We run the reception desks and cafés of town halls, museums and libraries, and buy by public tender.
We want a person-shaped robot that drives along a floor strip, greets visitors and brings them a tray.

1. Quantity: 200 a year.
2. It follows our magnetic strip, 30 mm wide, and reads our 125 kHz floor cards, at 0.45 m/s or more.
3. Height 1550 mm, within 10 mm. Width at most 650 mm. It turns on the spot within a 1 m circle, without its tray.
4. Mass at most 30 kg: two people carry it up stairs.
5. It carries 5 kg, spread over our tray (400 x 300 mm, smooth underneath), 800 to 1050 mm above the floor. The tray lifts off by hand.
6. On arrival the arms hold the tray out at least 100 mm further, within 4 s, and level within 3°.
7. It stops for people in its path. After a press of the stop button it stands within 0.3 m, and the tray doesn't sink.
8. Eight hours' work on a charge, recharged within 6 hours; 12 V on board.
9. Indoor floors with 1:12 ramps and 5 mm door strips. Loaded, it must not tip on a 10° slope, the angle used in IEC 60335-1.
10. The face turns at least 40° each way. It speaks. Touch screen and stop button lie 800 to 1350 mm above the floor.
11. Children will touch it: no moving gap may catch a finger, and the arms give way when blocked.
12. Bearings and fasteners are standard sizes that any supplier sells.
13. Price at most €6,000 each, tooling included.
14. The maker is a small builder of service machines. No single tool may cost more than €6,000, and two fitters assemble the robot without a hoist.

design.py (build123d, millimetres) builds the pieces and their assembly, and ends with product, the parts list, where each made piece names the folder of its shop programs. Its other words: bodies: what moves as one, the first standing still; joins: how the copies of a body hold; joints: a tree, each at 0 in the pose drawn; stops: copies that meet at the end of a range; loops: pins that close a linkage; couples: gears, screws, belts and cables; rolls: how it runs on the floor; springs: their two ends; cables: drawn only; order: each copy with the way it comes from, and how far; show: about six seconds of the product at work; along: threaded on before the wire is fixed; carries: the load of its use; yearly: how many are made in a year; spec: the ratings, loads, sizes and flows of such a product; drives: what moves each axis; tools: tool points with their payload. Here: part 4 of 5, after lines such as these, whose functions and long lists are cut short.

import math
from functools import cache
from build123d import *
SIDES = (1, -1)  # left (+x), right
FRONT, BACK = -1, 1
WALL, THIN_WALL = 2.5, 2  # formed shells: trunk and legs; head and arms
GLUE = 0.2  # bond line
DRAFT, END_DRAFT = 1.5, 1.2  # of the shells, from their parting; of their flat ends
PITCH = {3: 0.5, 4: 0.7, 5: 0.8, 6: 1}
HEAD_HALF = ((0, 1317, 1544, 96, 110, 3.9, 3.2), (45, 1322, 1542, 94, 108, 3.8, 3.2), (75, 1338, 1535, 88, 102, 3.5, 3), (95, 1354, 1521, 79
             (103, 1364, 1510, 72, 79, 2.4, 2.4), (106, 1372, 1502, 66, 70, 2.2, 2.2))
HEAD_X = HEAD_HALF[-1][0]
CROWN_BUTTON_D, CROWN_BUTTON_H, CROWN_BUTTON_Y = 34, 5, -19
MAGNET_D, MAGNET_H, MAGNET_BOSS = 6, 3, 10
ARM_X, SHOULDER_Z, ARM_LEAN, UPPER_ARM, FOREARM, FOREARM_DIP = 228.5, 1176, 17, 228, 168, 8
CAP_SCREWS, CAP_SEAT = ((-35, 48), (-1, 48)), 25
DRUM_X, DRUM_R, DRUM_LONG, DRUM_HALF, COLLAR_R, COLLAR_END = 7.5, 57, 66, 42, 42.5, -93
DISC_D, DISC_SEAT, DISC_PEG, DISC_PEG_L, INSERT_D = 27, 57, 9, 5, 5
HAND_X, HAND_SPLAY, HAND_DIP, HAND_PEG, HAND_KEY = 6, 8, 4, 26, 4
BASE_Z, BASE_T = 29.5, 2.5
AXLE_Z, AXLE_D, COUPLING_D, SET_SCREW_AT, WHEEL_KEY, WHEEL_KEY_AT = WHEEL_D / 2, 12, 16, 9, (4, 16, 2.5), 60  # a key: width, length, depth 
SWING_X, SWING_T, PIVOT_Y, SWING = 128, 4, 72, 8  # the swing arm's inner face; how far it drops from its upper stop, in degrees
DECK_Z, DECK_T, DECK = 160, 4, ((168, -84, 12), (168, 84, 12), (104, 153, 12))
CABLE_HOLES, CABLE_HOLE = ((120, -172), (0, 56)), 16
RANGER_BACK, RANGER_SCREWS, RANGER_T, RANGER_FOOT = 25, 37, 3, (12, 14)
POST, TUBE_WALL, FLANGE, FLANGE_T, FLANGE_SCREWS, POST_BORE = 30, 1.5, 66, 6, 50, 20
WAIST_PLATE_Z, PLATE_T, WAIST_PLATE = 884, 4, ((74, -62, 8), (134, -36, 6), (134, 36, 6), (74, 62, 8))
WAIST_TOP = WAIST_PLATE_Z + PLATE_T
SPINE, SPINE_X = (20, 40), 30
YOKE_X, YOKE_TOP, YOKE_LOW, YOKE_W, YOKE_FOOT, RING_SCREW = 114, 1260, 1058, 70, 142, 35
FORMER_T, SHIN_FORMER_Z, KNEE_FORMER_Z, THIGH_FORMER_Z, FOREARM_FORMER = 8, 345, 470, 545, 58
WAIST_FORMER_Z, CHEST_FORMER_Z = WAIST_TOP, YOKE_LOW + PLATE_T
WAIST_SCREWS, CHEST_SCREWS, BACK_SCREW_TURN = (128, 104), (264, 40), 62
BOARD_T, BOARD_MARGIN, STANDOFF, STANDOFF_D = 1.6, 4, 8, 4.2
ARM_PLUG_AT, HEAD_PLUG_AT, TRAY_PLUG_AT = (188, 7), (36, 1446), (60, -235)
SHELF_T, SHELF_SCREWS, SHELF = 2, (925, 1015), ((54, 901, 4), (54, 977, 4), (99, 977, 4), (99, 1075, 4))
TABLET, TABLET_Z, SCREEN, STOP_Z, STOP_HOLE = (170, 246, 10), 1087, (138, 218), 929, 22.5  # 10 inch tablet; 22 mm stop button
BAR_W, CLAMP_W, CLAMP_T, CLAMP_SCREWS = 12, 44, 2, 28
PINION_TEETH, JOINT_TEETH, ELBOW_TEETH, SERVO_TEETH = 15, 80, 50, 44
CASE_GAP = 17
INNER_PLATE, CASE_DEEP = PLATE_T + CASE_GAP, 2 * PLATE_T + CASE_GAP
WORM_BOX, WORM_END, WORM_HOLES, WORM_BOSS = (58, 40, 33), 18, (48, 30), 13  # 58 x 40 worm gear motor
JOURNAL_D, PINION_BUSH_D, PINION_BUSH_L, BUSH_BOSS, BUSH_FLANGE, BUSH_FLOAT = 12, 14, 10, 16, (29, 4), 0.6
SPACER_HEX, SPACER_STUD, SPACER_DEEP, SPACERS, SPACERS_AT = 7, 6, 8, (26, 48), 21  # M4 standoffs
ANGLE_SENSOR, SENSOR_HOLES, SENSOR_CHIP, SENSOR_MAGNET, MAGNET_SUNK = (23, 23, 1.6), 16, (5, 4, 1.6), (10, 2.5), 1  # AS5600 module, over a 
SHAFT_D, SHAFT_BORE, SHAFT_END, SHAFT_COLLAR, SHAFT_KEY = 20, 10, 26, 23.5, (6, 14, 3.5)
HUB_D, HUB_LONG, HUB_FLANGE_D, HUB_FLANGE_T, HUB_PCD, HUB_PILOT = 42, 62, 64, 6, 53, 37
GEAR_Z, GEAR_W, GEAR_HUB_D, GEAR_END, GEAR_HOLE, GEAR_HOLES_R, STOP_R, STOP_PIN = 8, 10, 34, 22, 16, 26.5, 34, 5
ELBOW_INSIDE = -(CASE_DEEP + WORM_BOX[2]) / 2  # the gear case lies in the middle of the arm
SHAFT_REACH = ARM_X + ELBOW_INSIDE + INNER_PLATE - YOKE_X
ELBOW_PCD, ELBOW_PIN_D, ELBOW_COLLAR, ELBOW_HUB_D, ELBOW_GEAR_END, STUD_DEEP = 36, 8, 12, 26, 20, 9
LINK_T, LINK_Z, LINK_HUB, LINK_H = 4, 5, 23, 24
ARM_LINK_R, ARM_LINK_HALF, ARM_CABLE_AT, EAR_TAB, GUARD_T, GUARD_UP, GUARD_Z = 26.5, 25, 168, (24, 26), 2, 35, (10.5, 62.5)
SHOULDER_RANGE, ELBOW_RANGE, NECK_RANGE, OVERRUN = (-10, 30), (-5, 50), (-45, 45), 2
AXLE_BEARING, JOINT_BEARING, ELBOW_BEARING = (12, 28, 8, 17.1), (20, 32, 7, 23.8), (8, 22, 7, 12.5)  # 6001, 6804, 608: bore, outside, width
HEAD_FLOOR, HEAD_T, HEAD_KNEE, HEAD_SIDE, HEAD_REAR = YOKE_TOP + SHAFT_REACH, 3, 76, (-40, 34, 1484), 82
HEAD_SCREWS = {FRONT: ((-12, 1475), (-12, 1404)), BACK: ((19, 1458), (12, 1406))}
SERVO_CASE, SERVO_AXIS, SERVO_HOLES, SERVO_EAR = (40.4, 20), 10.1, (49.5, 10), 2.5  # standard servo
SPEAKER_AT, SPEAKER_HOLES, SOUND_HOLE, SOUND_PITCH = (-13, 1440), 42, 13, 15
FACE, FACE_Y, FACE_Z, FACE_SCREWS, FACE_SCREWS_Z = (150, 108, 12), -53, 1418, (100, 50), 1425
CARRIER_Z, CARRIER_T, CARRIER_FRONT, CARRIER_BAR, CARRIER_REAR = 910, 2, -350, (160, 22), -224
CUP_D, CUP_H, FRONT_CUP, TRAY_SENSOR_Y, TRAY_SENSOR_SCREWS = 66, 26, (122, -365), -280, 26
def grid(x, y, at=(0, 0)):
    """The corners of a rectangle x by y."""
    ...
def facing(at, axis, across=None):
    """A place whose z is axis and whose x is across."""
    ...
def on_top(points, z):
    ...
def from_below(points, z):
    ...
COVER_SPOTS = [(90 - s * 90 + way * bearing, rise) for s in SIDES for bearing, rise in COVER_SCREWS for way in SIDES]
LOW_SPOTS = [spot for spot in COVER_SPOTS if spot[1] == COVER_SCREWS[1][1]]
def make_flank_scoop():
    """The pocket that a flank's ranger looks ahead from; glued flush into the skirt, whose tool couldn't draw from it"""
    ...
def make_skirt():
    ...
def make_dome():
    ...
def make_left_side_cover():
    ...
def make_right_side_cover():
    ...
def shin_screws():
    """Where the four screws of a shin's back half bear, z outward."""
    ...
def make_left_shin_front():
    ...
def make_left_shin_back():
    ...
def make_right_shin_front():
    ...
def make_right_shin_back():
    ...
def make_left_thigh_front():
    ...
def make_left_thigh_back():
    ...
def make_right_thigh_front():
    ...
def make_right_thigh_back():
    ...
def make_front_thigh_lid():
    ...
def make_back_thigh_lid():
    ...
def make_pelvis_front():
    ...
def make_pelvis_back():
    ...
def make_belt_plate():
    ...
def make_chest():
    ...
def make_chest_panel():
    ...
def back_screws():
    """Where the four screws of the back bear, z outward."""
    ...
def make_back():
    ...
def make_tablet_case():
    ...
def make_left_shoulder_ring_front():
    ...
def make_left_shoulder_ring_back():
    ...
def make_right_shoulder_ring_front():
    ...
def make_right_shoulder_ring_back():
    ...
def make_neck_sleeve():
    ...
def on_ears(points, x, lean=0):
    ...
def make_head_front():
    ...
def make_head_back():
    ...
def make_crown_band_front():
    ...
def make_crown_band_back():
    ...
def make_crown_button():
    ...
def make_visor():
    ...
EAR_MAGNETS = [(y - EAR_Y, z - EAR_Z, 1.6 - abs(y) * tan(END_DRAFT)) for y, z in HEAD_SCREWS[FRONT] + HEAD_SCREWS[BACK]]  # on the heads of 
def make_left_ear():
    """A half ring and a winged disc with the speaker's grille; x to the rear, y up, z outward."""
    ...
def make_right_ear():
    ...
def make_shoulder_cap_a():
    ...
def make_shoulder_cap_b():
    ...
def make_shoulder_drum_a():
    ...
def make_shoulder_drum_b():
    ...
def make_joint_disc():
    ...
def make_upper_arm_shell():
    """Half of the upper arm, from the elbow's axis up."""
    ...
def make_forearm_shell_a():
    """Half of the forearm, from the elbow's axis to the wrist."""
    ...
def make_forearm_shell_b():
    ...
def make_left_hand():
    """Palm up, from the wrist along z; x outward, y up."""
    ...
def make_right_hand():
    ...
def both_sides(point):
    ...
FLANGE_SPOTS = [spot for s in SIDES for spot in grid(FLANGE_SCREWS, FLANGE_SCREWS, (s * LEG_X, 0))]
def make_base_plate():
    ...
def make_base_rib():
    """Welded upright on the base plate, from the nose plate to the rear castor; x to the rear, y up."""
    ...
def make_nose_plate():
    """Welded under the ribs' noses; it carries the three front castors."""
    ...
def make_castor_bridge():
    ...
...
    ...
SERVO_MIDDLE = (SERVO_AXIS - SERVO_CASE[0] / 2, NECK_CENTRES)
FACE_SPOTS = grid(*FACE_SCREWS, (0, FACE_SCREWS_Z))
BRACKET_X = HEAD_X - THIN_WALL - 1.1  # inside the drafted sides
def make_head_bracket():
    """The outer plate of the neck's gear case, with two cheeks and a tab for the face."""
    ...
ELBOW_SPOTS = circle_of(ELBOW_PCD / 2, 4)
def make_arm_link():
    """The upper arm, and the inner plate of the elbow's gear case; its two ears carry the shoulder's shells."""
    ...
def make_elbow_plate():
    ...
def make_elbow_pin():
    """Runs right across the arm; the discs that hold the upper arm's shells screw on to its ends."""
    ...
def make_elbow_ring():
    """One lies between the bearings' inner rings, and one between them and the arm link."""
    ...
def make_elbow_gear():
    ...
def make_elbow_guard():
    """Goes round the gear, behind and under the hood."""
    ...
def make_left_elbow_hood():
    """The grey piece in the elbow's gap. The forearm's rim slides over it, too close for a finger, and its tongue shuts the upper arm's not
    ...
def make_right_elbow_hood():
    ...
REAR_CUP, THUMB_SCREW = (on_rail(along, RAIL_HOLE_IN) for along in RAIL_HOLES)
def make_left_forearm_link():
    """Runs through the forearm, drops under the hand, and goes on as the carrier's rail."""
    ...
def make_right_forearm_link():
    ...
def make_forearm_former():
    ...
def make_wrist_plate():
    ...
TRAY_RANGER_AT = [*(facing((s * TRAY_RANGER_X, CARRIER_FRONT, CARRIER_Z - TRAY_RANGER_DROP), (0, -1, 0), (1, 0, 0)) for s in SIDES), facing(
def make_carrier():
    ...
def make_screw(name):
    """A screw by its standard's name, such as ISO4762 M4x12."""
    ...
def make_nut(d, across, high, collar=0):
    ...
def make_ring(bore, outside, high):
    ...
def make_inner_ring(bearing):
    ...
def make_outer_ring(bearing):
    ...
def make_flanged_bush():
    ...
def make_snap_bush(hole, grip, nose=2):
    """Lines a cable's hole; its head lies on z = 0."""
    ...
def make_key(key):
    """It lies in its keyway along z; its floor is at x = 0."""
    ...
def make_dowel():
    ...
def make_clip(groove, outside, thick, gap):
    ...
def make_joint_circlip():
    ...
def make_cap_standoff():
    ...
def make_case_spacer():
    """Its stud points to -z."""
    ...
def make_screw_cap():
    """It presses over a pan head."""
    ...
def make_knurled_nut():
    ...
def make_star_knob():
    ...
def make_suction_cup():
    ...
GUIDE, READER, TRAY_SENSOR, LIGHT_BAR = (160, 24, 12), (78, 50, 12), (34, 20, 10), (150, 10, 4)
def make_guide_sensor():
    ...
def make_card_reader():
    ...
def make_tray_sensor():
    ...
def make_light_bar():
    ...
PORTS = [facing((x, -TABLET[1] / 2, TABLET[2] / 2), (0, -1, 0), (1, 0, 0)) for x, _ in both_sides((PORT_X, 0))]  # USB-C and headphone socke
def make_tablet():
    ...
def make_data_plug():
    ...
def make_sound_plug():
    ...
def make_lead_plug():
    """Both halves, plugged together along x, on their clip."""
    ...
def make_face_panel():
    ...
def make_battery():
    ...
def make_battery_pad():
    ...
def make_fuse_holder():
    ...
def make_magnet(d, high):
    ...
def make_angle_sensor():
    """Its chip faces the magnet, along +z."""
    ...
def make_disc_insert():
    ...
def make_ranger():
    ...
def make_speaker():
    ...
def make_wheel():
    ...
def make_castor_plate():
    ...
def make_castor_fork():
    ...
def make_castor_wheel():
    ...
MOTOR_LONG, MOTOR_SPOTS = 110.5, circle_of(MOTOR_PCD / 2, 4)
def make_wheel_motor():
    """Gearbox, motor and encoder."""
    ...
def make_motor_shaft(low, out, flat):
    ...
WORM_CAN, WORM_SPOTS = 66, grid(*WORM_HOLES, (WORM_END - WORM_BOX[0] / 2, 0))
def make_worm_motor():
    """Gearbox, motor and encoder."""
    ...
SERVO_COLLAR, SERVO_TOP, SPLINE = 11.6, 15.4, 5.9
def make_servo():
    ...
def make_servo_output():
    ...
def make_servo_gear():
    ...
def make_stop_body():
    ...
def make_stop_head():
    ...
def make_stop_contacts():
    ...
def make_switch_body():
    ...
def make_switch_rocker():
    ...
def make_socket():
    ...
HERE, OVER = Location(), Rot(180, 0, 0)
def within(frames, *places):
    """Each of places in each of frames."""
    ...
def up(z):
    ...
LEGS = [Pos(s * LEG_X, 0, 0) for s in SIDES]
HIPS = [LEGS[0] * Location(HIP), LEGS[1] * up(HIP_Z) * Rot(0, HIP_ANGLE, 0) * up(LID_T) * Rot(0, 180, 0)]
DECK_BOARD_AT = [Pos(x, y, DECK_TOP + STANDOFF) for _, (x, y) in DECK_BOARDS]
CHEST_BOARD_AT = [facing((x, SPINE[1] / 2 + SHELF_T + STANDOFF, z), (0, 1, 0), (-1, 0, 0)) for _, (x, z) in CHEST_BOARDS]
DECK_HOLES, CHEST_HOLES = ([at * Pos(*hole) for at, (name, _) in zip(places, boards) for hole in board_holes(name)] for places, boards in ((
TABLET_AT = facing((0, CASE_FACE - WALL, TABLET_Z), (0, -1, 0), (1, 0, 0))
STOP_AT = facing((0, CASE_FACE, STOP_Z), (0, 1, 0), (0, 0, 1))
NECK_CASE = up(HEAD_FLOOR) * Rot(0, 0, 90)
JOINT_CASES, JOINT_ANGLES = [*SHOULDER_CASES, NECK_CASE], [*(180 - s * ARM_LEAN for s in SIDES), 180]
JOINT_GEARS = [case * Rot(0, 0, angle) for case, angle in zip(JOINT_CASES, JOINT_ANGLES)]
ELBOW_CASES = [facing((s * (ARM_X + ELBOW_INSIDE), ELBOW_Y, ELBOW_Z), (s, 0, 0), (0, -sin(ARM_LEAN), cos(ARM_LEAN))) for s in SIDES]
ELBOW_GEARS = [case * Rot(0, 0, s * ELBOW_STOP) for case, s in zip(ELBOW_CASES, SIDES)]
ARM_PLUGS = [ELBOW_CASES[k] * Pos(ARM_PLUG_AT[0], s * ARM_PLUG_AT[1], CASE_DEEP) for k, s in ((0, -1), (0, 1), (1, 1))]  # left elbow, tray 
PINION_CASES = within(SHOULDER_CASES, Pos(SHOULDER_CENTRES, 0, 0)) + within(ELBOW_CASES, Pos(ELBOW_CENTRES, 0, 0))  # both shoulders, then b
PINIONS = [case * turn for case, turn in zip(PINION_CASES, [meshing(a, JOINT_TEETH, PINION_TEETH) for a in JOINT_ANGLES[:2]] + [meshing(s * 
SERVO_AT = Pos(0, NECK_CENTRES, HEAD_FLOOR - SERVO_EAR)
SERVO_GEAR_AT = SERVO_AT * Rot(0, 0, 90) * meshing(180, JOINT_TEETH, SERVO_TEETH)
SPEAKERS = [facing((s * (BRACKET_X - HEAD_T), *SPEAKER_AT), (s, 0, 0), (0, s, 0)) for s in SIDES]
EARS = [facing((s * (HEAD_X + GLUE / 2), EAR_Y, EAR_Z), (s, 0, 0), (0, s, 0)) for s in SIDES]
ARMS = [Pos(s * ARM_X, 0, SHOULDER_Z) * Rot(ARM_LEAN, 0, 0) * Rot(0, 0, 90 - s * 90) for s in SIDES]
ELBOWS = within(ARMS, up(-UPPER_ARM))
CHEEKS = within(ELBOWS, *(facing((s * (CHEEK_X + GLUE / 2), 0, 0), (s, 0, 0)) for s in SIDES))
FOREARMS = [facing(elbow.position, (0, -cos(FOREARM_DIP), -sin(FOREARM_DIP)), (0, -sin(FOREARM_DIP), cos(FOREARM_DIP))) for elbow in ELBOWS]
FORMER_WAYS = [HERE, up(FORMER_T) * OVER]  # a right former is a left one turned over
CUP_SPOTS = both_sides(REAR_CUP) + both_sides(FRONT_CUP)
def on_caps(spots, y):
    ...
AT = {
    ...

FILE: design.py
    "Hip screw": on_top(FLANGE_SPOTS, WAIST_TOP),
    "Post bush": within(LEGS, up(DECK_Z) * OVER, up(WAIST_TOP)),
    "Shin former": within(LEGS, up(SHIN_FORMER_Z)),
    "Knee former": within(LEGS, up(KNEE_FORMER_Z)),
    "Shin rib": within(LEGS, facing((-FORMER_T / 2, 0, 0), (1, 0, 0), (0, 1, 0))),
    "Shin screw": within(within(LEGS, *shin_screws()), up(0.1)),
    "Thigh former": [LEGS[0] * up(THIGH_FORMER_Z), LEGS[1] * up(THIGH_FORMER_Z + FORMER_T) * Rot(0, 180, 0)],
    **{f"{side} {shell}": [leg] for side, leg in zip(("Left", "Right"), LEGS) for shell in ("shin front", "shin back", "thigh front", "thigh back")},
    "Front thigh lid": HIPS,
    "Back thigh lid": HIPS,
    "Waist plate": [up(WAIST_PLATE_Z)],
    "Spine": on_top(both_sides((SPINE_X, 0)), WAIST_TOP),
    "Yoke": [up(YOKE_TOP - PLATE_T)],
    **dict.fromkeys(("Left shoulder plate", "Right shoulder plate", "Left shoulder ring front", "Right shoulder ring front", "Left shoulder ring back", "Right shoulder ring back"), [HERE]),
    "Pelvis former": [up(WAIST_PLATE_Z - FORMER_T)],
    "Waist former": [up(WAIST_FORMER_Z)],
    "Waist screw": on_top(grid(*WAIST_SCREWS), WAIST_FORMER_Z + FORMER_T),
    "Waist nut": from_below(grid(*WAIST_SCREWS), WAIST_PLATE_Z - FORMER_T),
    "Chest former": [up(CHEST_FORMER_Z)],
    "Former screw": on_top(grid(*CHEST_SCREWS), CHEST_FORMER_Z + FORMER_T),
    "Back screw": within(back_screws(), up(0.1)),
    "Tablet": [TABLET_AT],
    "Data plug": [TABLET_AT * PORTS[0]],
    "Sound plug": [TABLET_AT * PORTS[1]],
    "Tablet bar": within([TABLET_AT], Pos(0, BAR_Y, 0), Rot(0, 0, 180) * Pos(0, BAR_Y, 0)),
    "Tablet clamp": [TABLET_AT * up(TABLET[2])],
    "Clamp screw": within([TABLET_AT], *on_top(CLAMP_SPOTS, TABLET[2] + CLAMP_T)),
    **dict.fromkeys(("Stop button", "Stop button head", "Stop button contacts"), [STOP_AT]),
    "Stop button nut": [STOP_AT * up(-WALL - 6)],
    # boards
    "Board shelf": [facing((0, SPINE[1] / 2 + SHELF_T, 0), (0, -1, 0), (1, 0, 0))],
    "Shelf screw": [facing((x, SPINE[1] / 2 + SHELF_T, z), (0, 1, 0)) for x, z in SHELF_SPOTS],
    "Deck standoff": within(DECK_HOLES, up(-STANDOFF - DECK_T)),
    "Shelf standoff": within(CHEST_HOLES, up(-STANDOFF - SHELF_T)),
    "Main board": DECK_BOARD_AT[:1],
    "Motor board": DECK_BOARD_AT[1:] + CHEST_BOARD_AT[:2],
    "Voice board": CHEST_BOARD_AT[2:],
    "Deck board screw": within(DECK_HOLES, up(BOARD_T)),
    "Shelf board screw": within(CHEST_HOLES, up(BOARD_T)),
    "Lead plug": [*ARM_PLUGS, *(facing((x, FACE_Y + HEAD_T, z), (0, 1, 0), (0, 0, -1)) for x, z in both_sides(HEAD_PLUG_AT)), Pos(*TRAY_PLUG_AT, CARRIER_Z) * OVER],
    # shoulders and neck
    "Joint hub": within(SHOULDER_CASES, Rot(0, 0, 45)) + [NECK_CASE],
    "Hub screw": within(SHOULDER_CASES, *from_below(HUB_SPOTS, -HUB_FLANGE_T)) + within([NECK_CASE], *on_top(HUB_SPOTS, HEAD_T)),
    "Joint spacer": within(JOINT_CASES, up(JOINT_BEARING[2] - HUB_LONG)),
    **dict.fromkeys(("Joint bearing inner ring", "Joint bearing outer ring"), within(JOINT_CASES, up(-HUB_LONG), up(PLATE_T - JOINT_BEARING[2]))),
    "Joint shaft": within(JOINT_GEARS, up(-SHAFT_REACH)),
    "Shaft screw": within(JOINT_GEARS, *from_below(SHAFT_SPOTS, -SHAFT_REACH - PLATE_T)),
    "Joint key": within(JOINT_GEARS, Pos(SHAFT_D / 2 - SHAFT_KEY[2], 0, KEY_Z)),
    "Joint gear": JOINT_GEARS,
    "Joint stop pin": within(JOINT_GEARS, Pos(STOP_R, 0, 1)),
    "Joint circlip": within(JOINT_GEARS, up(GEAR_END + 0.25)),
    "Motor plate": within(SHOULDER_CASES, up(INNER_PLATE)),
    "Bush flange": PINION_CASES,
    "Pinion bush": within(PINION_CASES, up(-BUSH_FLANGE[1])),
    "Pinion": PINIONS,
    "Pinion magnet": within(PINIONS, up(MAGNET_SUNK - SENSOR_MAGNET[1])),
    "Angle sensor": within(PINION_CASES, up(-BUSH_FLANGE[1])),
    "Bush screw": within(PINION_CASES, *from_below(bush_spots(0), -BUSH_FLANGE[1] - ANGLE_SENSOR[2])),
    "Worm motor": within(PINION_CASES, up(CASE_DEEP) * Rot(0, 180, 0)),
    "Worm motor shaft": within(PINIONS, up(CASE_DEEP) * OVER),
    "Worm motor screw": within(PINION_CASES, *from_below(worm_spots(0), INNER_PLATE + 0.12)),
    "Case spacer": within(PINION_CASES[:2], *from_below(spacer_spots(0), INNER_PLATE)) + within(PINION_CASES[2:], *on_top(spacer_spots(0), PLATE_T)),
    "Case screw": within(PINION_CASES[:2], *from_below(spacer_spots(0), 0)) + within(PINION_CASES[2:], *on_top(spacer_spots(0), CASE_DEEP)),
    # head
    "Neck ring": [up(YOKE_TOP)],
    "Ring screw": on_top(both_sides((RING_SCREW, 0)), YOKE_TOP + FORMER_T),
    "Neck sleeve": [up(YOKE_TOP)],
    "Neck servo": [SERVO_AT],
    "Neck servo output": [SERVO_AT],
    "Servo screw": from_below(grid(*SERVO_HOLES, SERVO_MIDDLE), HEAD_FLOOR - SERVO_EAR),
    "Servo gear": [SERVO_GEAR_AT],
    "Servo gear screw": [SERVO_AT * up(SERVO_TOP + 2)],
    "Speaker": SPEAKERS,
    "Speaker screw": within(SPEAKERS, *from_below(grid(SPEAKER_HOLES, SPEAKER_HOLES), -2)),
    "Face panel": [facing((0, FACE_Y, FACE_Z), (0, -1, 0), (1, 0, 0))],
    "Face screw": [facing((x, FACE_Y + HEAD_T, z), (0, 1, 0)) for x, z in FACE_SPOTS],
    "Head screw": on_ears(HEAD_SCREWS[FRONT] + HEAD_SCREWS[BACK], HEAD_X + 0.05, END_DRAFT),
    "Head spacer": on_ears(HEAD_SCREWS[FRONT] + HEAD_SCREWS[BACK], BRACKET_X),
    "Crown button": [Pos(0, CROWN_BUTTON_Y, HEAD_HALF[0][2] + WALL + GLUE + 0.1)],
    "Left ear": EARS[:1],
    "Right ear": EARS[1:],
    "Ear magnet": [ear * Pos(s * x, y, z) for s, ear in zip(SIDES, EARS) for x, y, z in EAR_MAGNETS],
    # arms
    "Arm link": within(ELBOW_CASES, up(INNER_PLATE)),
    "Arm bush": within(ELBOW_CASES, Pos(ARM_CABLE_AT, 0, CASE_DEEP)),
    **dict.fromkeys(("Elbow plate", "Elbow pin", "Elbow guard"), ELBOW_CASES),
    **{f"{side} elbow hood": [case * up(-ELBOW_INSIDE)] for side, case in zip(("Left", "Right"), ELBOW_CASES)},
    "Elbow ring": within(ELBOW_CASES, up(LINK_Z + ELBOW_BEARING[2] - ELBOW_GEAR_END), HERE),
    "Elbow gear": ELBOW_GEARS,
    **dict.fromkeys(("Elbow bearing inner ring", "Elbow bearing outer ring"), within(ELBOW_CASES, up(LINK_Z), up(ELBOW_GEAR_END - ELBOW_BEARING[2]))),
    "Elbow stop pin": within(ELBOW_GEARS, Pos(ELBOW_PCD / 2, 0, 1)),
    "Link screw": within(ELBOW_GEARS, *from_below(ELBOW_SPOTS, LINK_Z + 0.1)),
    **dict.fromkeys(("Shoulder cap a", "Shoulder cap b", "Shoulder drum a", "Shoulder drum b"), ARMS),
    "Cap standoff": within(ARMS, *(facing((x, 0, z), (0, 1, 0)) for x, z in CAP_SCREWS)),
    "Cap screw": on_caps(CAP_SCREWS, CAP_SEAT + WALL),
    "Drum screw": on_caps([(DRUM_X, 0)], DRUM_HALF + WALL),
    "Shoulder disc": on_caps([(DRUM_X, 0)], DISC_SEAT + GLUE / 2),
    "Upper arm shell": within(ELBOWS, Rot(0, 0, 90), Rot(0, 0, -90)),
    "Elbow disc": CHEEKS,
    "Disc insert": CHEEKS,
    "Disc stud": within(CHEEKS, up(-0.5)),
    "Forearm former": [arm * up(FOREARM_FORMER) * way for arm, way in zip(FOREARMS, FORMER_WAYS)],
    "Wrist plate": [arm * up(FOREARM - FORMER_T) * way for arm, way in zip(FOREARMS, FORMER_WAYS)],
    "Forearm shell a": FOREARMS,
    "Forearm shell b": FOREARMS,
    **{f"{side} hand": [arm * Pos(0, -s * HAND_X, FOREARM) * Rot(0, 0, -90)] for side, s, arm in zip(("Left", "Right"), SIDES, FOREARMS)},
    # carrier
    "Suction cup": on_top(CUP_SPOTS, CARRIER_Z + CARRIER_T),
    "Cup nut": from_below(CUP_SPOTS[:2], CARRIER_Z - LINK_T) + from_below(CUP_SPOTS[2:], CARRIER_Z),
    "Star knob": from_below(both_sides(THUMB_SCREW), CARRIER_Z - LINK_T),
    "Knob nut": on_top(both_sides(THUMB_SCREW), CARRIER_Z + CARRIER_T),
    "Tray sensor": [Pos(0, TRAY_SENSOR_Y, CARRIER_Z - TRAY_SENSOR[2])],
    "Tray sensor screw": from_below(both_sides((TRAY_SENSOR_SCREWS / 2, TRAY_SENSOR_Y)), CARRIER_Z - TRAY_SENSOR[2]),
    "Tray sensor nut": on_top(both_sides((TRAY_SENSOR_SCREWS / 2, TRAY_SENSOR_Y)), CARRIER_Z + CARRIER_T),
    "Tray ranger": TRAY_RANGER_AT,
    "Tray ranger screw": within(TRAY_RANGER_AT, *on_top(both_sides((RANGER_SCREWS / 2, 0)), 1.5)),
}

SCREWS = {  # those in tapped metal go in with medium threadlocker
    "ISO4762 M3x8": ("Face screw",),
    "ISO4762 M3x16": ("Tray sensor screw", "Sensor screw"),
    "ISO4762 M4x10": ("Bell screw",),
    "ISO4762 M4x12": ("Former screw", "Ring screw"),
    "ISO4762 M4x25": ("Waist screw",),
    "ISO4762 M6x10": ("Foot screw", "Hip screw"),
    "ISO4762 M6x16": ("Castor screw", "Deck screw"),
    "ISO7045 M3x5": ("Speaker screw", "Ranger screw", "Hatch screw", "Bracket screw", "Tray ranger screw"),
    "ISO7380 M3x6": ("Head screw",),
    "ISO7380 M3x10": ("Bush screw",),
    "ISO7380 M4x6": ("Support screw", "Servo screw", "Strap screw"),
    "ISO7380 M4x10": ("Hub screw", "Drum screw", "Case screw"),
    "ISO7380 M5x10": ("Shaft screw", "Wheel screw"),
    "ISO7380 M5x16": ("Bridge screw",),
    "ISO7380 M6x16": ("Pillar screw",),
    "ISO10642 M3x10": ("Wheel motor screw", "Link screw"),
    "ISO10642 M4x10": ("Worm motor screw",),
    "ISO7045 M3x6": ("Holder screw", "Deck board screw", "Shelf board screw", "Servo gear screw"),
    "ISO7045 M3x8": ("Cap screw",),
    "ISO4026 M4x5": ("Set screw",),
    "ROD M4x12": ("Disc stud",),
    "TAPPING 3.5x9.5": ("Skirt screw", "Shelf screw", "Clamp screw"),
    "TAPPING 3.5x13": ("Cover screw", "Back screw", "Shin screw"),
}
SCREW = {name: size for size, names in SCREWS.items() for name in names}


def copies(name, piece):
    return [at * piece for at in AT[name]]


if __name__ == "__main__":
    assembly = Compound(children=[
        *copies("Base plate", make_base_plate()),  # Base plate
        *copies("Skirt", make_skirt()),  # Skirt
        *copies("Dome", make_dome()),  # Dome
        *copies("Left side cover", make_left_side_cover()),  # Left side cover
        *copies("Right side cover", make_right_side_cover()),  # Right side cover
        *copies("Pelvis front", make_pelvis_front()),  # Pelvis front
        *copies("Pelvis back", make_pelvis_back()),  # Pelvis back
        *copies("Belt plate", make_belt_plate()),  # Belt plate
        *copies("Chest", make_chest()),  # Chest
        *copies("Chest panel", make_chest_panel()),  # Chest panel
        *copies("Back", make_back()),  # Back
        *copies("Tablet case", make_tablet_case()),  # Tablet case
        *copies("Head bracket", make_head_bracket()),  # Head bracket
        *copies("Head front", make_head_front()),  # Head front
        *copies("Head back", make_head_back()),  # Head back
        *copies("Crown band front", make_crown_band_front()),  # Crown band front
        *copies("Crown band back", make_crown_band_back()),  # Crown band back
        *copies("Visor", make_visor()),  # Visor
        *copies("Left forearm link", make_left_forearm_link()),  # Left forearm link
        *copies("Right forearm link", make_right_forearm_link()),  # Right forearm link
        *copies("Carrier", make_carrier()),  # Carrier
        *copies("Base bush", make_snap_bush(CABLE_HOLE, BASE_T)),  # Base bush
        *copies("Base rib", make_base_rib()),  # Base rib
        *copies("Nose plate", make_nose_plate()),  # Nose plate
        *copies("Castor bridge", make_castor_bridge()),  # Castor bridge
        *copies("Bridge screw", make_screw(SCREW["Bridge screw"])),  # Bridge screw
        *copies("Bridge nut", make_nut(5, 8, 4.7, 1.5)),  # Bridge nut
        *copies("Castor plate", make_castor_plate()),  # Castor plate
        *copies("Castor fork", make_castor_fork()),  # Castor fork
        *copies("Castor wheel", make_castor_wheel()),  # Castor wheel
        *copies("Castor screw", make_screw(SCREW["Castor screw"])),  # Castor screw
        *copies("Castor nut", make_nut(6, 10, 5.2, 1.8)),  # Castor nut
        *copies("Pivot support", make_pivot_support()),  # Pivot support
        *copies("Support screw", make_screw(SCREW["Support screw"])),  # Support screw
        *copies("Pivot pin", make_pivot_pin()),  # Pivot pin
        *copies("Pivot clip", make_clip(6, 12, 0.7, 5.2)),  # Pivot clip
        *copies("Swing arm", make_swing_arm()),  # Swing arm
        *copies("Pivot sleeve", make_pivot_sleeve()),  # Pivot sleeve
        *copies("Pivot bush", make_flanged_bush()),  # Pivot bush
        *copies("Wheel motor", make_wheel_motor()),  # Wheel motor
        *copies("Wheel motor shaft", make_motor_shaft(-6.8, 20, 15)),  # Wheel motor shaft
        *copies("Wheel motor screw", make_screw(SCREW["Wheel motor screw"])),  # Wheel motor screw
        *copies("Axle bell", make_axle_bell()),  # Axle bell
        *copies("Bell screw", make_screw(SCREW["Bell screw"])),  # Bell screw
        *copies("Axle bearing inner ring", make_inner_ring(AXLE_BEARING)),  # Axle bearing inner ring
        *copies("Axle bearing outer ring", make_outer_ring(AXLE_BEARING)),  # Axle bearing outer ring
        *copies("Axle", make_axle()),  # Axle
        *copies("Axle spacer", make_axle_spacer()),  # Axle spacer
        *copies("Set screw", make_screw(SCREW["Set screw"])),  # Set screw
        *copies("Wheel shim", make_ring(AXLE_D + 0.1, 18, 1)),  # Wheel shim
        *copies("Wheel key", make_key(WHEEL_KEY)),  # Wheel key
        *copies("Wheel", make_wheel()),  # Wheel
        *copies("Wheel washer", make_ring(5.3, 15, 1.2)),  # Wheel washer
        *copies("Wheel screw", make_screw(SCREW["Wheel screw"])),  # Wheel screw
        *copies("Pillar", make_pillar()),  # Pillar
        *copies("Spring post", make_spring_post()),  # Spring post
        *copies("Wheel spring", make_wheel_spring()),  # Wheel spring
        *copies("Pillar screw", make_screw(SCREW["Pillar screw"])),  # Pillar screw
        *copies("Deck", make_deck()),  # Deck
        *copies("Deck screw", make_screw(SCREW["Deck screw"])),  # Deck screw
        *copies("Battery tray", make_battery_tray()),  # Battery tray
        *copies("Battery", make_battery()),  # Battery
        *copies("Hatch screw", make_screw(SCREW["Hatch screw"])),  # Hatch screw
        *copies("Battery strap", make_battery_strap()),  # Battery strap
        *copies("Battery pad", make_battery_pad()),  # Battery pad
        *copies("Strap screw", make_screw(SCREW["Strap screw"])),  # Strap screw
        *copies("Fuse holder", make_fuse_holder()),  # Fuse holder
        *copies("Holder screw", make_screw(SCREW["Holder screw"])),  # Holder screw
        *copies("Guide sensor", make_guide_sensor()),  # Guide sensor
        *copies("Card reader", make_card_reader()),  # Card reader
        *copies("Sensor screw", make_screw(SCREW["Sensor screw"])),  # Sensor screw
        *copies("Light bar", make_light_bar()),  # Light bar
        *copies("Ranger bracket", make_ranger_bracket()),  # Ranger bracket
        *copies("Ranger", make_ranger()),  # Ranger
        *copies("Ranger screw", make_screw(SCREW["Ranger screw"])),  # Ranger screw
        *copies("Bracket screw", make_screw(SCREW["Bracket screw"])),  # Bracket screw
        *copies("Skirt lug", make_skirt_lug()),  # Skirt lug
        *copies("Flank scoop", make_flank_scoop()),  # Flank scoop
        *copies("Skirt screw", make_screw(SCREW["Skirt screw"])),  # Skirt screw
        *copies("Power switch", make_switch_body()),  # Power switch
        *copies("Power switch rocker", make_switch_rocker()),  # Power switch rocker
        *copies("Charge socket", make_socket()),  # Charge socket
        *copies("Charge socket nut", make_nut(16, 18, 2)),  # Charge socket nut
        *copies("Cover lug", make_cover_lug()),  # Cover lug
        *copies("Cover screw", make_screw(SCREW["Cover screw"])),  # Cover screw
        *copies("Screw cap", make_screw_cap()),  # Screw cap
        *copies("Post", make_post()),  # Post
        *copies("Post flange", make_post_flange()),  # Post flange
        *copies("Foot screw", make_screw(SCREW["Foot screw"])),  # Foot screw
        *copies("Hip screw", make_screw(SCREW["Hip screw"])),  # Hip screw
        *copies("Post bush", make_snap_bush(POST_BORE, DECK_T, FLANGE_T + 1)),  # Post bush
        *copies("Shin former", make_shin_former()),  # Shin former
        *copies("Knee former", make_knee_former()),  # Knee former
        *copies("Shin rib", make_shin_rib()),  # Shin rib
        *copies("Shin screw", make_screw(SCREW["Shin screw"])),  # Shin screw
        *copies("Thigh former", make_thigh_former()),  # Thigh former
        *copies("Left shin front", make_left_shin_front()),  # Left shin front
        *copies("Left shin back", make_left_shin_back()),  # Left shin back
        *copies("Left thigh front", make_left_thigh_front()),  # Left thigh front
        *copies("Left thigh back", make_left_thigh_back()),  # Left thigh back
        *copies("Right shin front", make_right_shin_front()),  # Right shin front
        *copies("Right shin back", make_right_shin_back()),  # Right shin back
        *copies("Right thigh front", make_right_thigh_front()),  # Right thigh front
        *copies("Right thigh back", make_right_thigh_back()),  # Right thigh back
        *copies("Front thigh lid", make_front_thigh_lid()),  # Front thigh lid
        *copies("Back thigh lid", make_back_thigh_lid()),  # Back thigh lid
        *copies("Waist plate", make_waist_plate()),  # Waist plate
        *copies("Spine", make_spine()),  # Spine
        *copies("Yoke", make_yoke()),  # Yoke
        *copies("Left shoulder plate", make_left_shoulder_plate()),  # Left shoulder plate
        *copies("Right shoulder plate", make_right_shoulder_plate()),  # Right shoulder plate
        *copies("Left shoulder ring front", make_left_shoulder_ring_front()),  # Left shoulder ring front
        *copies("Right shoulder ring front", make_right_shoulder_ring_front()),  # Right shoulder ring front
        *copies("Left shoulder ring back", make_left_shoulder_ring_back()),  # Left shoulder ring back
        *copies("Right shoulder ring back", make_right_shoulder_ring_back()),  # Right shoulder ring back
        *copies("Pelvis former", make_pelvis_former()),  # Pelvis former
        *copies("Waist former", make_waist_former()),  # Waist former
        *copies("Waist screw", make_screw(SCREW["Waist screw"])),  # Waist screw
        *copies("Waist nut", make_nut(4, 7, 3.2, 1.8)),  # Waist nut
        *copies("Chest former", make_chest_former()),  # Chest former
        *copies("Former screw", make_screw(SCREW["Former screw"])),  # Former screw
        *copies("Back screw", make_screw(SCREW["Back screw"])),  # Back screw
        *copies("Tablet", make_tablet()),  # Tablet
        *copies("Data plug", make_data_plug()),  # Data plug
        *copies("Sound plug", make_sound_plug()),  # Sound plug
        *copies("Tablet bar", make_tablet_bar()),  # Tablet bar
        *copies("Tablet clamp", make_tablet_clamp()),  # Tablet clamp
        *copies("Clamp screw", make_screw(SCREW["Clamp screw"])),  # Clamp screw
        *copies("Stop button", make_stop_body()),  # Stop button
        *copies("Stop button head", make_stop_head()),  # Stop button head
        *copies("Stop button contacts", make_stop_contacts()),  # Stop button contacts
        *copies("Stop button nut", make_ring(22, 29, 6)),  # Stop button nut
        *copies("Board shelf", make_board_shelf()),  # Board shelf
        *copies("Shelf screw", make_screw(SCREW["Shelf screw"])),  # Shelf screw
        *copies("Deck standoff", make_ring(3, STANDOFF_D, STANDOFF + DECK_T)),  # Deck standoff
        *copies("Shelf standoff", make_ring(3, STANDOFF_D, STANDOFF + SHELF_T)),  # Shelf standoff
        *copies("Main board", make_main_board()),  # Main board
        *copies("Motor board", make_motor_board()),  # Motor board
        *copies("Voice board", make_voice_board()),  # Voice board
        *copies("Deck board screw", make_screw(SCREW["Deck board screw"])),  # Deck board screw
        *copies("Shelf board screw", make_screw(SCREW["Shelf board screw"])),  # Shelf board screw
        *copies("Lead plug", make_lead_plug()),  # Lead plug
        *copies("Joint hub", make_joint_hub()),  # Joint hub
        *copies("Hub screw", make_screw(SCREW["Hub screw"])),  # Hub screw
        *copies("Joint bearing inner ring", make_inner_ring(JOINT_BEARING)),  # Joint bearing inner ring
        *copies("Joint bearing outer ring", make_outer_ring(JOINT_BEARING)),  # Joint bearing outer ring
        *copies("Joint shaft", make_joint_shaft()),  # Joint shaft
        *copies("Joint spacer", make_joint_spacer()),  # Joint spacer
        *copies("Shaft screw", make_screw(SCREW["Shaft screw"])),  # Shaft screw
        *copies("Joint key", make_key(SHAFT_KEY)),  # Joint key
        *copies("Joint gear", make_joint_gear()),  # Joint gear
        *copies("Joint stop pin", make_dowel()),  # Joint stop pin
        *copies("Joint circlip", make_joint_circlip()),  # Joint circlip
        *copies("Motor plate", make_motor_plate()),  # Motor plate
        *copies("Bush flange", make_bush_flange()),  # Bush flange
        *copies("Pinion bush", make_ring(JOURNAL_D, PINION_BUSH_D, PINION_BUSH_L)),  # Pinion bush
        *copies("Pinion", make_pinion()),  # Pinion
        *copies("Pinion magnet", make_magnet(*SENSOR_MAGNET)),  # Pinion magnet
        *copies("Angle sensor", make_angle_sensor()),  # Angle sensor
        *copies("Bush screw", make_screw(SCREW["Bush screw"])),  # Bush screw
        *copies("Worm motor", make_worm_motor()),  # Worm motor
        *copies("Worm motor shaft", make_motor_shaft(1.2 - WORM_BOX[2], 15, 12)),  # Worm motor shaft
        *copies("Worm motor screw", make_screw(SCREW["Worm motor screw"])),  # Worm motor screw
        *copies("Case spacer", make_case_spacer()),  # Case spacer
        *copies("Case screw", make_screw(SCREW["Case screw"])),  # Case screw
        *copies("Neck ring", make_neck_ring()),  # Neck ring
        *copies("Ring screw", make_screw(SCREW["Ring screw"])),  # Ring screw
        *copies("Neck sleeve", make_neck_sleeve()),  # Neck sleeve
        *copies("Neck servo", make_servo()),  # Neck servo
        *copies("Neck servo output", make_servo_output()),  # Neck servo output
        *copies("Servo screw", make_screw(SCREW["Servo screw"])),  # Servo screw
        *copies("Servo gear", make_servo_gear()),  # Servo gear
        *copies("Servo gear screw", make_screw(SCREW["Servo gear screw"])),  # Servo gear screw
        *copies("Speaker", make_speaker()),  # Speaker
        *copies("Speaker screw", make_screw(SCREW["Speaker screw"])),  # Speaker screw
        *copies("Face panel", make_face_panel()),  # Face panel
        *copies("Face screw", make_screw(SCREW["Face screw"])),  # Face screw
        *copies("Head screw", make_screw(SCREW["Head screw"])),  # Head screw
        *copies("Head spacer", make_ring(3.2, 7, 0.5)),  # Head spacer
        *copies("Crown button", make_crown_button()),  # Crown button
        *copies("Left ear", make_left_ear()),  # Left ear
        *copies("Right ear", make_right_ear()),  # Right ear
        *copies("Ear magnet", make_magnet(MAGNET_D, MAGNET_H)),  # Ear magnet
        *copies("Arm link", make_arm_link()),  # Arm link
        *copies("Arm bush", make_snap_bush(CABLE_HOLE, PLATE_T)),  # Arm bush
        *copies("Elbow plate", make_elbow_plate()),  # Elbow plate
        *copies("Elbow pin", make_elbow_pin()),  # Elbow pin
        *copies("Elbow ring", make_elbow_ring()),  # Elbow ring
        *copies("Elbow guard", make_elbow_guard()),  # Elbow guard
        *copies("Left elbow hood", make_left_elbow_hood()),  # Left elbow hood
        *copies("Right elbow hood", make_right_elbow_hood()),  # Right elbow hood
        *copies("Elbow gear", make_elbow_gear()),  # Elbow gear
        *copies("Elbow bearing inner ring", make_inner_ring(ELBOW_BEARING)),  # Elbow bearing inner ring
        *copies("Elbow bearing outer ring", make_outer_ring(ELBOW_BEARING)),  # Elbow bearing outer ring
        *copies("Elbow stop pin", make_dowel()),  # Elbow stop pin
        *copies("Link screw", make_screw(SCREW["Link screw"])),  # Link screw
        *copies("Shoulder cap a", make_shoulder_cap_a()),  # Shoulder cap a
        *copies("Shoulder cap b", make_shoulder_cap_b()),  # Shoulder cap b
        *copies("Shoulder drum a", make_shoulder_drum_a()),  # Shoulder drum a

        *copies("Shoulder drum b", make_shoulder_drum_b()),  # Shoulder drum b
        *copies("Cap standoff", make_cap_standoff()),  # Cap standoff
        *copies("Cap screw", make_screw(SCREW["Cap screw"])),  # Cap screw
        *copies("Drum screw", make_screw(SCREW["Drum screw"])),  # Drum screw
        *copies("Shoulder disc", make_joint_disc()),  # Shoulder disc
        *copies("Upper arm shell", make_upper_arm_shell()),  # Upper arm shell
        *copies("Elbow disc", make_joint_disc()),  # Elbow disc
        *copies("Disc insert", make_disc_insert()),  # Disc insert
        *copies("Disc stud", make_screw(SCREW["Disc stud"])),  # Disc stud
        *copies("Forearm former", make_forearm_former()),  # Forearm former
        *copies("Wrist plate", make_wrist_plate()),  # Wrist plate
        *copies("Forearm shell a", make_forearm_shell_a()),  # Forearm shell a
        *copies("Forearm shell b", make_forearm_shell_b()),  # Forearm shell b
        *copies("Left hand", make_left_hand()),  # Left hand
        *copies("Right hand", make_right_hand()),  # Right hand
        *copies("Suction cup", make_suction_cup()),  # Suction cup
        *copies("Cup nut", make_knurled_nut()),  # Cup nut
        *copies("Star knob", make_star_knob()),  # Star knob
        *copies("Knob nut", make_nut(5, 8, 4.7)),  # Knob nut
        *copies("Tray sensor", make_tray_sensor()),  # Tray sensor
        *copies("Tray sensor screw", make_screw(SCREW["Tray sensor screw"])),  # Tray sensor screw
        *copies("Tray sensor nut", make_nut(3, 5.5, 2.4, 1.6)),  # Tray sensor nut
        *copies("Tray ranger", make_ranger()),  # Tray ranger
        *copies("Tray ranger screw", make_screw(SCREW["Tray ranger screw"])),  # Tray ranger screw
    ])


# ---------------------------------------------------------------- pieces

WHITE, GREEN, BLACK, ZINC, ALUMINIUM = "white paint", "#2f9e44 paint", "black paint", "zinc steel", "aluminium"
MADE = [
    ("ABS", WHITE, "Dome, Left side cover, Right side cover, Pelvis front, Pelvis back, Belt plate, Chest, Chest panel, Back, Tablet case, Neck sleeve, Head front, Head back, Shoulder drum a, Shoulder drum b, Shoulder disc, "
                   "Forearm shell a, Forearm shell b, Wrist plate, Left shin front, Left shin back, Right shin front, Right shin back, Left thigh front, Left thigh back, Right thigh front, Right thigh back"),
    ("ABS", GREEN, "Skirt, Crown band front, Crown band back, Shoulder cap a, Shoulder cap b, Upper arm shell, Elbow disc"),
    ("ABS", "white plastic", "Front thigh lid, Back thigh lid, Skirt lug, Cover lug, Shin former, Knee former, Shin rib, Thigh former, Pelvis former, Waist former, Chest former, Forearm former, Neck ring, Tablet bar"),
    ("ABS", "grey plastic", "Elbow guard"),
    ("PA12", "grey plastic", "Left elbow hood, Right elbow hood"),
    ("ABS", "black plastic", "Crown button"),
    ("acrylic", "#15151a plastic", "Visor"),
    ("resin", WHITE, "Left hand, Right hand"),
    ("resin", GREEN, "Left ear, Right ear, Flank scoop"),
    ("mild steel S235", BLACK, "Base plate, Base rib, Nose plate, Post, Post flange, Waist plate, Spine"),
    ("mild steel S235", ZINC, "Pivot support, Pivot sleeve, Elbow plate"),
    ("structural steel S355", BLACK, "Yoke, Left shoulder plate, Right shoulder plate, Carrier"),
    ("structural steel S355", ZINC, "Swing arm, Left forearm link, Right forearm link"),
    ("free-cutting steel 11SMnPb30", ZINC, "Spring post, Pivot pin"),
    ("steel C45", "blackened steel", "Axle, Elbow ring"),
    ("alloy steel 42CrMo4", "blackened steel", "Joint gear, Elbow gear, Elbow pin"),  # from bar that is sold quenched and tempered; the teeth that lift the arms are induction-hardened
    ("case-hardening steel 16MnCr5", "blackened steel", "Pinion"),  # its teeth are case-hardened, and run in grease
    ("spring steel", "spring steel", "Wheel spring"),
    ("foam", "black rubber", "Left shoulder ring front, Right shoulder ring front, Left shoulder ring back, Right shoulder ring back"),
    ("aluminium 5052-H32", ALUMINIUM, "Castor bridge, Ranger bracket, Deck, Battery tray, Battery strap, Board shelf, Tablet clamp, Motor plate, Arm link, Head bracket"),
    ("aluminium 6061-T6", ALUMINIUM, "Axle bell, Axle spacer, Joint spacer, Pillar, Bush flange"),
    ("aluminium 7075-T6", ALUMINIUM, "Joint shaft"),
    ("aluminium 6061-T6", "black anodised aluminium", "Joint hub"),
    ("FR4", "green plastic", "Main board, Motor board, Voice board"),
]
FOLDERS = {"Shoulder disc": "joint_disc", "Elbow disc": "joint_disc"}
STANDARD = {
    **SCREW, "Castor nut": "ISO7040 M6", "Bridge nut": "ISO7040 M5", "Waist nut": "ISO10511 M4", "Tray sensor nut": "ISO10511 M3",
    "Knob nut": "ISO4032 M5", "Cup nut": "DIN466 M6", "Pivot clip": "DIN6799 6", "Disc insert": "INSERT M4x5", "Ear magnet": "MAGNET 6x3",
    "Deck standoff": "STANDOFF M3x12", "Shelf standoff": "STANDOFF M3x10",
    **{f"{joint} bearing {ring} ring": f"BEARING {size}" for joint, size in (("Axle", 6001), ("Joint", 6804), ("Elbow", 608)) for ring in ("inner", "outer")},
}


def thread(d, low, high, male=False, at=(0, 0), pitch=None):
    return {"male": male, "d": d, "pitch": pitch or PITCH[d], "from": [*at, low], "to": [*at, high]}


def unit(bought, material, finish, grams, *threads):
    return {"bought": bought, "material": material, "finish": finish, "grams": grams, **({"threads": list(threads)} if threads else {})}


CASTOR = "swivel castor with 50 x 20 rubber wheel, plate 60 x 60, 70 high, 40 kg"
WHEEL_MOTOR = "planetary gear motor 36 mm, 71:1, 12 V, 80 rpm, 2.1 N m at 2.3 A, 6 N m at most, with Hall encoder"
WORM_MOTOR = "worm gear motor 12 V 10 rpm, 5 N m at 1.6 A, 10 N m at most, 58 x 40, shaft 8 mm, with Hall encoder"
SERVO = "hobby servo standard 60 g, metal gears, 180 degrees, stalls at 2 N m on 5 V 1.8 A"
STOP = "emergency stop button for a 22 mm hole, 40 mm head, 2 NC, 10 A"
SWITCH = "round rocker switch, hole 20, on-off, 16 A 12 V"
SOCKET = "GX16 charge socket, 2 pins, 7 A"
UNITS = {
    "Castor plate": unit(CASTOR, ZINC, ZINC, 86),
    "Castor fork": unit(CASTOR, ZINC, ZINC, 93),
    "Castor wheel": unit(CASTOR, "rubber", "black rubber", 33),
    "Wheel motor": unit(WHEEL_MOTOR, "steel and zinc", "steel", 410, *(thread(3, 0, -7, at=at) for at in MOTOR_SPOTS)),
    "Wheel motor shaft": unit(WHEEL_MOTOR, "steel", "steel", 11),
    "Worm motor": unit(WORM_MOTOR, "steel and zinc", "steel", 400, *(thread(4, 0, -7, at=at) for at in WORM_SPOTS)),
    "Worm motor shaft": unit(WORM_MOTOR, "steel", "steel", 19),
    "Neck servo": unit(SERVO, "PA6", "black plastic", 59),
    "Neck servo output": unit(SERVO, "brass", "brass", 1, thread(3, SERVO_TOP, SERVO_TOP - 5)),
    "Servo gear": unit("servo gear, 44 teeth, module 1, for the 25-tooth spline", "aluminium 6061-T6", ALUMINIUM, 21),
    "Wheel": unit("drive wheel 125 x 32, polyurethane on a nylon centre, bore 12 with keyway 4, 60 kg", "PA6", "grey plastic", 260),
    "Pivot bush": unit("flanged plain bush 8 x 10 x 10, flange 15, plastic", "acetal (POM)", "grey plastic", 0.6),
    "Pinion bush": unit("plain sleeve bush 12 x 14 x 10, plastic", "acetal (POM)", "grey plastic", 0.6),
    **{name: unit(f"snap-in cable bush for a {hole} hole in a {grip} panel, nylon", "PA6", "black plastic", 1)
       for name, hole, grip in (("Base bush", CABLE_HOLE, BASE_T), ("Arm bush", CABLE_HOLE, PLATE_T), ("Post bush", POST_BORE, DECK_T))},
    "Head spacer": unit("self-adhesive spacer washer 3.2 x 7 x 0.5, nylon", "PA6", "white plastic", 0.1),
    "Wheel shim": unit("shim ring 12 x 18 x 1, steel, DIN 988", "steel", "steel", 1.1),
    "Wheel washer": unit("large washer M5, ISO 7093, 5.3 x 15 x 1.2", ZINC, ZINC, 1.5),
    "Wheel key": unit("key DIN 6885 A 4 x 4 x 16", "steel C45", "steel", 1.9),
    "Joint key": unit("key DIN 6885 A 6 x 6 x 14", "steel C45", "steel", 3.6),
    **dict.fromkeys(("Joint stop pin", "Elbow stop pin"), unit("hardened dowel pin ISO 8734, 5 m6 x 16", "bearing steel 100Cr6", "steel", 2.5)),
    "Joint circlip": unit("shaft circlip DIN 471 20 x 1.2, groove 19 x 1.3", "spring steel", "blackened spring steel", 1.3),
    "Cap standoff": unit("brass standoff M3 x 50, female at both ends", "brass", "brass", 10, *(thread(3, s * CAP_SEAT, s * (CAP_SEAT - 8)) for s in SIDES)),
    "Case spacer": unit("male-female hexagon standoff M4 x 17 + 6, 7 across flats, brass", "brass", "brass", 6, thread(4, 0, -SPACER_STUD, True), thread(4, CASE_GAP, CASE_GAP - SPACER_DEEP)),
    "Pinion magnet": unit("disc magnet 10 x 2.5, magnetised across", "neodymium", "nickel", 1.5),
    "Angle sensor": unit("AS5600 magnetic angle sensor module 23 x 23, absolute, 5 V 0.04 W", "FR4", "white plastic", 2),
    "Lead plug": unit("in-line plug pair, 8 ways, 5 A, keyed and latched, on a self-adhesive clip", "PA6", "black plastic", 5),
    "Data plug": unit("angled USB-C plug of a lead for data and charging, 5 V 2 A", "PVC", "black plastic", 3),
    "Sound plug": unit("angled 3.5 mm stereo jack plug of a lead", "PVC", "black plastic", 3),
    "Screw cap": unit("cover cap 13 mm for a 3.5 pan head", "PP", "#2f9e44 plastic", 0.3),
    "Suction cup": unit("suction cup 66 mm with M6 x 18 stud", "PVC", "clear", 24, thread(6, -1, -18, True)),
    "Star knob": unit("star knob 25, M5x16 stud, DIN 6336", "PA6", "black plastic", 8, thread(5, -1, -16, True)),
    "Battery": unit("lithium iron phosphate battery 12.8 V 20 Ah, 181 x 77 x 167, with protection board, thermistor, 20 A fuse and shrouded XT60 socket", "ABS", "black plastic", 2500),
    "Battery pad": unit("self-adhesive EPDM foam pad 30 x 30 x 10", "foam", "black rubber", 1.2),
    "Fuse holder": unit("in-line blade fuse holder with a screw tab, and its 7.5 A fuse", "PA6", "black plastic", 12),
    "Guide sensor": unit("magnetic guide sensor, 16 points, 12 V 0.6 W", ALUMINIUM, "black paint", 110),
    "Card reader": unit("125 kHz floor card reader, 12 V 0.8 W", "ABS", "black plastic", 55),
    **dict.fromkeys(("Ranger", "Tray ranger"), unit("infrared range sensor GP2Y0A21, 10 to 80 cm, 5 V 0.15 W", "ABS", "black plastic", 4)),
    "Tray sensor": unit("reflective infrared sensor, 5 V 0.1 W", "ABS", "black plastic", 8),
    "Light bar": unit("self-adhesive LED bar 150 mm, blue, 12 V 0.6 W", "PC", "#3050ff plastic", 8),
    "Face panel": unit("LED face display 150 x 108 in an aluminium case, 5 V 2.5 W", ALUMINIUM, "black paint", 150, *(thread(3, 0, 7, at=(x, z - FACE_Z)) for x, z in FACE_SPOTS)),
    "Speaker": unit("loudspeaker 52 x 52, 8 ohm, 5 W", ZINC, ZINC, 110),
    "Tablet": unit("10 inch kiosk tablet, 246 x 170 x 10, 5 V 5 W, that starts with its supply; USB-C and headphone socket", "glass", "black plastic", 520),
    "Stop button": unit(STOP, "PA6", "yellow plastic", 14, thread(22, -0.5, -13, True, pitch=1.5)),
    "Stop button head": unit(STOP, "PA6", "red plastic", 14),
    "Stop button nut": unit(STOP, "PA6", "grey plastic", 4, thread(22, 0, 6, pitch=1.5)),
    "Stop button contacts": unit(STOP, "PA6", "grey plastic", 28),
    "Power switch": unit(SWITCH, "PA6", "black plastic", 4),
    "Power switch rocker": unit(SWITCH, "PC", "black plastic", 2),
    "Charge socket": unit(SOCKET, "zinc", "nickel", 12, thread(16, 0, 11.5, True, pitch=1)),
    "Charge socket nut": unit(SOCKET, "brass", "nickel", 1.4, thread(16, 0, 2, pitch=1)),
}
PIECES = {
    **{name: {"folder": FOLDERS.get(name, name.lower().replace(" ", "_")), "material": material, "finish": finish} for material, finish, names in MADE for name in names.split(", ")},
    **{name: {"bought": size} for name, size in STANDARD.items()},
    **UNITS,
}


def of(names, k=0, n=1):
    """The copies of pieces, or the k-th of n equal shares of each."""
    return [f"{name}-{i + 1}" for name in names.split(", ") for i in range(k * len(AT[name]) // n, (k + 1) * len(AT[name]) // n)]


def place_of(copy):
    name, number = copy.rsplit("-", 1)
    return AT[name][int(number) - 1]


def spot(copy, x=0, y=0, z=0):
    """A point of a copy, in the product."""
    return [round(v, 3) for v in (place_of(copy) * Pos(x, y, z)).position]


def way(copy, x=0, y=0, z=0):
    """A direction of a copy, in the product."""
    return [round(v, 5) + 0 for v in (place_of(copy) * Pos(x, y, z)).position - place_of(copy).position]


# ---------------------------------------------------------------- bodies and joins

HANDS, CASTOR_NAMES = ("left", "right"), ("front", "front left", "front right", "rear")
WORM_FIXED, WORM_ROTOR = "Worm motor, Worm motor screw, Case spacer, Case screw, Bush flange, Pinion bush, Angle sensor, Bush screw", "Pinion, Pinion magnet, Worm motor shaft"
JOINT_FIXED, JOINT_TURNING = "Joint hub, Hub screw, Joint bearing outer ring", "Joint shaft, Joint spacer, Shaft screw, Joint key, Joint gear, Joint stop pin, Joint circlip, Joint bearing inner ring"
ELBOW_LEADS, TRAY_LEADS, HEAD_LEADS = ([f"Lead plug-{n}" for n in numbers] for numbers in ((1, 3), (2, 6), (4, 5)))
BODIES = {"base": of("Base plate")}
for k, name in enumerate(CASTOR_NAMES):
    BODIES |= {f"{name} fork": of("Castor fork", k, 4), f"{name} castor": of("Castor wheel", k, 4)}
for k, side in enumerate(HANDS):
    BODIES |= {
        f"{side} swing arm": of("Swing arm, Pivot sleeve, Pivot bush, Wheel motor, Wheel motor screw, Axle bell, Bell screw, Axle bearing outer ring", k, 2),
        f"{side} wheel": of("Wheel, Axle, Axle spacer, Wheel motor shaft, Axle bearing inner ring, Set screw, Wheel shim, Wheel key, Wheel washer, Wheel screw", k, 2),
        f"{side} shoulder pinion": of(WORM_ROTOR, k, 4),
        f"{side} upper arm": of("Arm link, Arm bush, Elbow plate, Elbow pin, Elbow ring, Elbow guard, Elbow bearing inner ring, Shoulder cap a, Shoulder cap b, Shoulder drum a, Shoulder drum b, Cap standoff, Cap screw, "
                                "Drum screw, Shoulder disc, Upper arm shell, Elbow disc, Disc insert, Disc stud", k, 2) + of(JOINT_TURNING, k, 3) + of(WORM_FIXED, 2 + k, 4)
        + of(f"{side.title()} elbow hood") + [ELBOW_LEADS[k]],
        f"{side} elbow pinion": of(WORM_ROTOR, 2 + k, 4),
        f"{side} forearm": of(f"{side.title()} forearm link, {side.title()} hand")
        + of("Elbow gear, Elbow bearing outer ring, Elbow stop pin, Link screw, Forearm former, Wrist plate, Forearm shell a, Forearm shell b", k, 2),
    }
BODIES["left upper arm"] += TRAY_LEADS[:1]
BODIES["left forearm"] += of("Carrier, Suction cup, Cup nut, Star knob, Knob nut, Tray sensor, Tray sensor screw, Tray sensor nut, Tray ranger, Tray ranger screw") + TRAY_LEADS[1:]  # the carrier is screwed to both forearms
BODIES["head"] = of(JOINT_FIXED, 2, 3) + of("Head bracket, Neck servo, Servo screw, Speaker, Speaker screw, Face panel, Face screw, Head front, Head back, Head screw, Head spacer, Visor, Crown band front, Crown band back, "
                                           "Crown button, Left ear, Right ear, Ear magnet") + HEAD_LEADS
BODIES["servo gear"] = of("Servo gear, Neck servo output, Servo gear screw")


def join(how, these, those):
    """Joins each copy of the longer list to its share of the shorter one."""
    these, those = (of(names) if isinstance(names, str) else names for names in (these, those))
    count = max(len(these), len(those))
    return [[these[i * len(these) // count], those[i * len(those) // count], how] for i in range(count)]


def each_leg(name):
    return of(f"Left {name}, Right {name}")


HIGH_LUGS, LOW_LUGS = ([lug for lug, at in zip(of("Cover lug"), COVER_SPOTS) if (at in LOW_SPOTS) == low] for low in (False, True))
JOINS = [
    *join("weld", "Base rib", "Base plate"), *join("weld", "Base rib", "Nose plate"),
    *join("weld", "Pivot sleeve", "Swing arm"), *join("weld", "Post flange", "Post"), *join("weld", "Spine", "Waist plate"), *join("weld", "Spine, Left shoulder plate, Right shoulder plate", "Yoke"),
    *join("press", "Deck standoff", "Deck"), *join("press", "Shelf standoff", "Board shelf"), *join("press", "Disc insert", "Elbow disc"),  # clinched, and set hot
    *join("press", "Pivot bush", "Pivot sleeve"), *join("press", "Pinion bush", "Bush flange"),
    *join("press", "Axle bearing outer ring", "Axle bell"), *join("press", "Joint bearing outer ring", "Joint hub"), *join("press", "Elbow bearing outer ring", "Elbow gear"),
    *join("press", "Joint stop pin", "Joint gear"), *join("press", "Elbow stop pin", "Elbow gear"),
    *join("press", "Elbow pin", "Elbow plate"), *join("glue", "Pinion magnet", "Pinion"),
    *join("press", "Servo gear", "Neck servo output"),  # on a spline
    *join("press", "Screw cap", "Cover screw"),  # its lip snaps over the head
    *join("glue", "Shoulder disc", [cap for k in (0, 1) for cap in of("Shoulder cap a, Shoulder cap b", k, 2)]),  # by double-sided tape, and prised off to reach the screw
    *join("glue", "Ear magnet", "Left ear, Right ear"), *join("magnet", "Ear magnet", "Head screw"),  # the glue sets with the ear in place
    *join("snap", "Power switch", "Skirt"), *join("snap", "Joint circlip", "Joint shaft"),
    *join("snap", "Base bush", "Base plate"), *join("snap", of("Post bush")[::2], "Deck"), *join("snap", of("Post bush")[1::2], "Waist plate"), *join("snap", "Arm bush", "Arm link"),
    *join("glue", "Battery pad", "Battery tray"), *join("glue", "Light bar", "Base plate"), *join("glue", "Head spacer", "Head bracket"), *join("glue", "Skirt lug", "Skirt"), *join("glue", LOW_LUGS, "Skirt"), *join("glue", HIGH_LUGS, "Dome"), *join("glue", "Dome", "Skirt"),
    *join("glue", "Flank scoop", "Skirt"), *join("glue", of("Lead plug")[:3], ["Arm link-1", "Arm link-1", "Arm link-2"]), *join("glue", HEAD_LEADS, "Head bracket"), *join("glue", TRAY_LEADS[1:], "Carrier"),
    *join("glue", "Shin former", each_leg("shin front")), *join("glue", "Knee former", each_leg("shin front")), *join("glue", "Shin rib", each_leg("shin back")),
    *join("glue", "Thigh former", "Post"), *(j for half in ("front", "back") for j in join("glue", each_leg(f"thigh {half}"), "Thigh former")), *join("glue", each_leg("thigh front"), each_leg("thigh back")),
    *join("glue", "Front thigh lid", each_leg("thigh front")), *join("glue", "Back thigh lid", each_leg("thigh back")),
    *join("glue", "Pelvis front, Pelvis back", "Pelvis former"), *join("glue", "Pelvis front", "Pelvis back"), *join("glue", "Belt plate", "Pelvis front"),
    *join("glue", "Waist former, Chest former, Chest panel", "Chest"), *join("glue", "Tablet case", "Back"), *join("glue", each_leg("shoulder ring front"), "Chest"), *join("glue", each_leg("shoulder ring back"), "Back"), *join("glue", "Tablet bar", "Tablet case"), *join("glue", "Neck sleeve", "Neck ring"),
    *join("glue", "Visor, Crown band front", "Head front"), *join("glue", "Crown band back", "Head back"), *join("glue", "Crown button", "Crown band front"),
    *join("glue", "Elbow guard", "Arm link"), *join("glue", each_leg("elbow hood"), "Arm link"), *join("glue", each_leg("elbow hood"), "Elbow guard"),
    *(j for disc in ("Forearm former", "Wrist plate") for other in (each_leg("forearm link"), "Forearm shell a", "Forearm shell b") for j in join("glue", disc, other)),
    *join("glue", each_leg("hand"), "Wrist plate"),
]


# ---------------------------------------------------------------- joints and drives

def hinge(name, on, moves, copy, axis, limits=None, **more):
    return {"name": name, "type": "hinge", "on": on, "moves": moves, "at": spot(copy), "axis": axis, **({"range": list(limits)} if limits else {}), **more}


def geared(joint, rotor, by, between, teeth, driver, motor, worm=True):
    """A spur stage of 95% between a motor and its joint. A worm locks itself; "brake" stands for that"""
    ratio, (rated, peak, speed) = teeth / driver, motor
    COUPLES.append({"follows": rotor, "drive": joint, "ratio": -ratio if worm else ratio, "between": between})
    DRIVEN.append({"joint": joint, "by": by, "rated": round(0.95 * rated * ratio, 1), "peak": round(0.95 * peak * ratio, 1), "speed": round(speed / ratio), "brake": worm})


ACROSS, BACK_ACROSS, UPRIGHT = [1, 0, 0], [-1, 0, 0], [0, 0, 1]
SHOULDER_GIVES, ELBOW_GIVES, SERVO_GIVES = (3.9, 3.9, 48), (5, 5.8, 48), (0.65, 2, 300)  # N m for hours, N m at the current's limit, degrees a second under load
JOINTS, COUPLES, DRIVEN = [], [], []
for name, plate, wheel in zip(CASTOR_NAMES, of("Castor plate"), of("Castor wheel")):
    JOINTS += [hinge(f"{name} swivel", "base", f"{name} fork", plate, UPRIGHT), hinge(f"{name} castor", f"{name} fork", f"{name} castor", wheel, ACROSS)]
for k, (s, side) in enumerate(zip(SIDES, HANDS)):
    one, two = k + 1, k + 3
    JOINTS += [
        hinge(f"{side} swing", "base", f"{side} swing arm", f"Pivot sleeve-{one}", [-s, 0, 0], (-SWING, 0)),
        hinge(f"{side} wheel", f"{side} swing arm", f"{side} wheel", f"Wheel-{one}", ACROSS),
        hinge(f"{side} shoulder", "base", f"{side} upper arm", f"Joint hub-{one}", BACK_ACROSS, SHOULDER_RANGE),
        hinge(f"{side} shoulder pinion", "base", f"{side} shoulder pinion", f"Pinion-{one}", BACK_ACROSS),
        hinge(f"{side} elbow", f"{side} upper arm", f"{side} forearm", f"Elbow pin-{one}", ACROSS, ELBOW_RANGE),
        hinge(f"{side} elbow pinion", f"{side} upper arm", f"{side} elbow pinion", f"Pinion-{two}", ACROSS),
    ]
    DRIVEN.append({"joint": f"{side} wheel", "by": of("Wheel motor, Wheel motor shaft", k, 2), "rated": 2.1, "peak": 4, "speed": 480, "brake": False})
    geared(f"{side} shoulder", f"{side} shoulder pinion", of("Worm motor, Worm motor shaft", k, 4), [f"Pinion-{one}", f"Joint gear-{one}"], JOINT_TEETH, PINION_TEETH, SHOULDER_GIVES)
    geared(f"{side} elbow", f"{side} elbow pinion", of("Worm motor, Worm motor shaft", 2 + k, 4), [f"Pinion-{two}", f"Elbow gear-{one}"], ELBOW_TEETH, PINION_TEETH, ELBOW_GIVES)
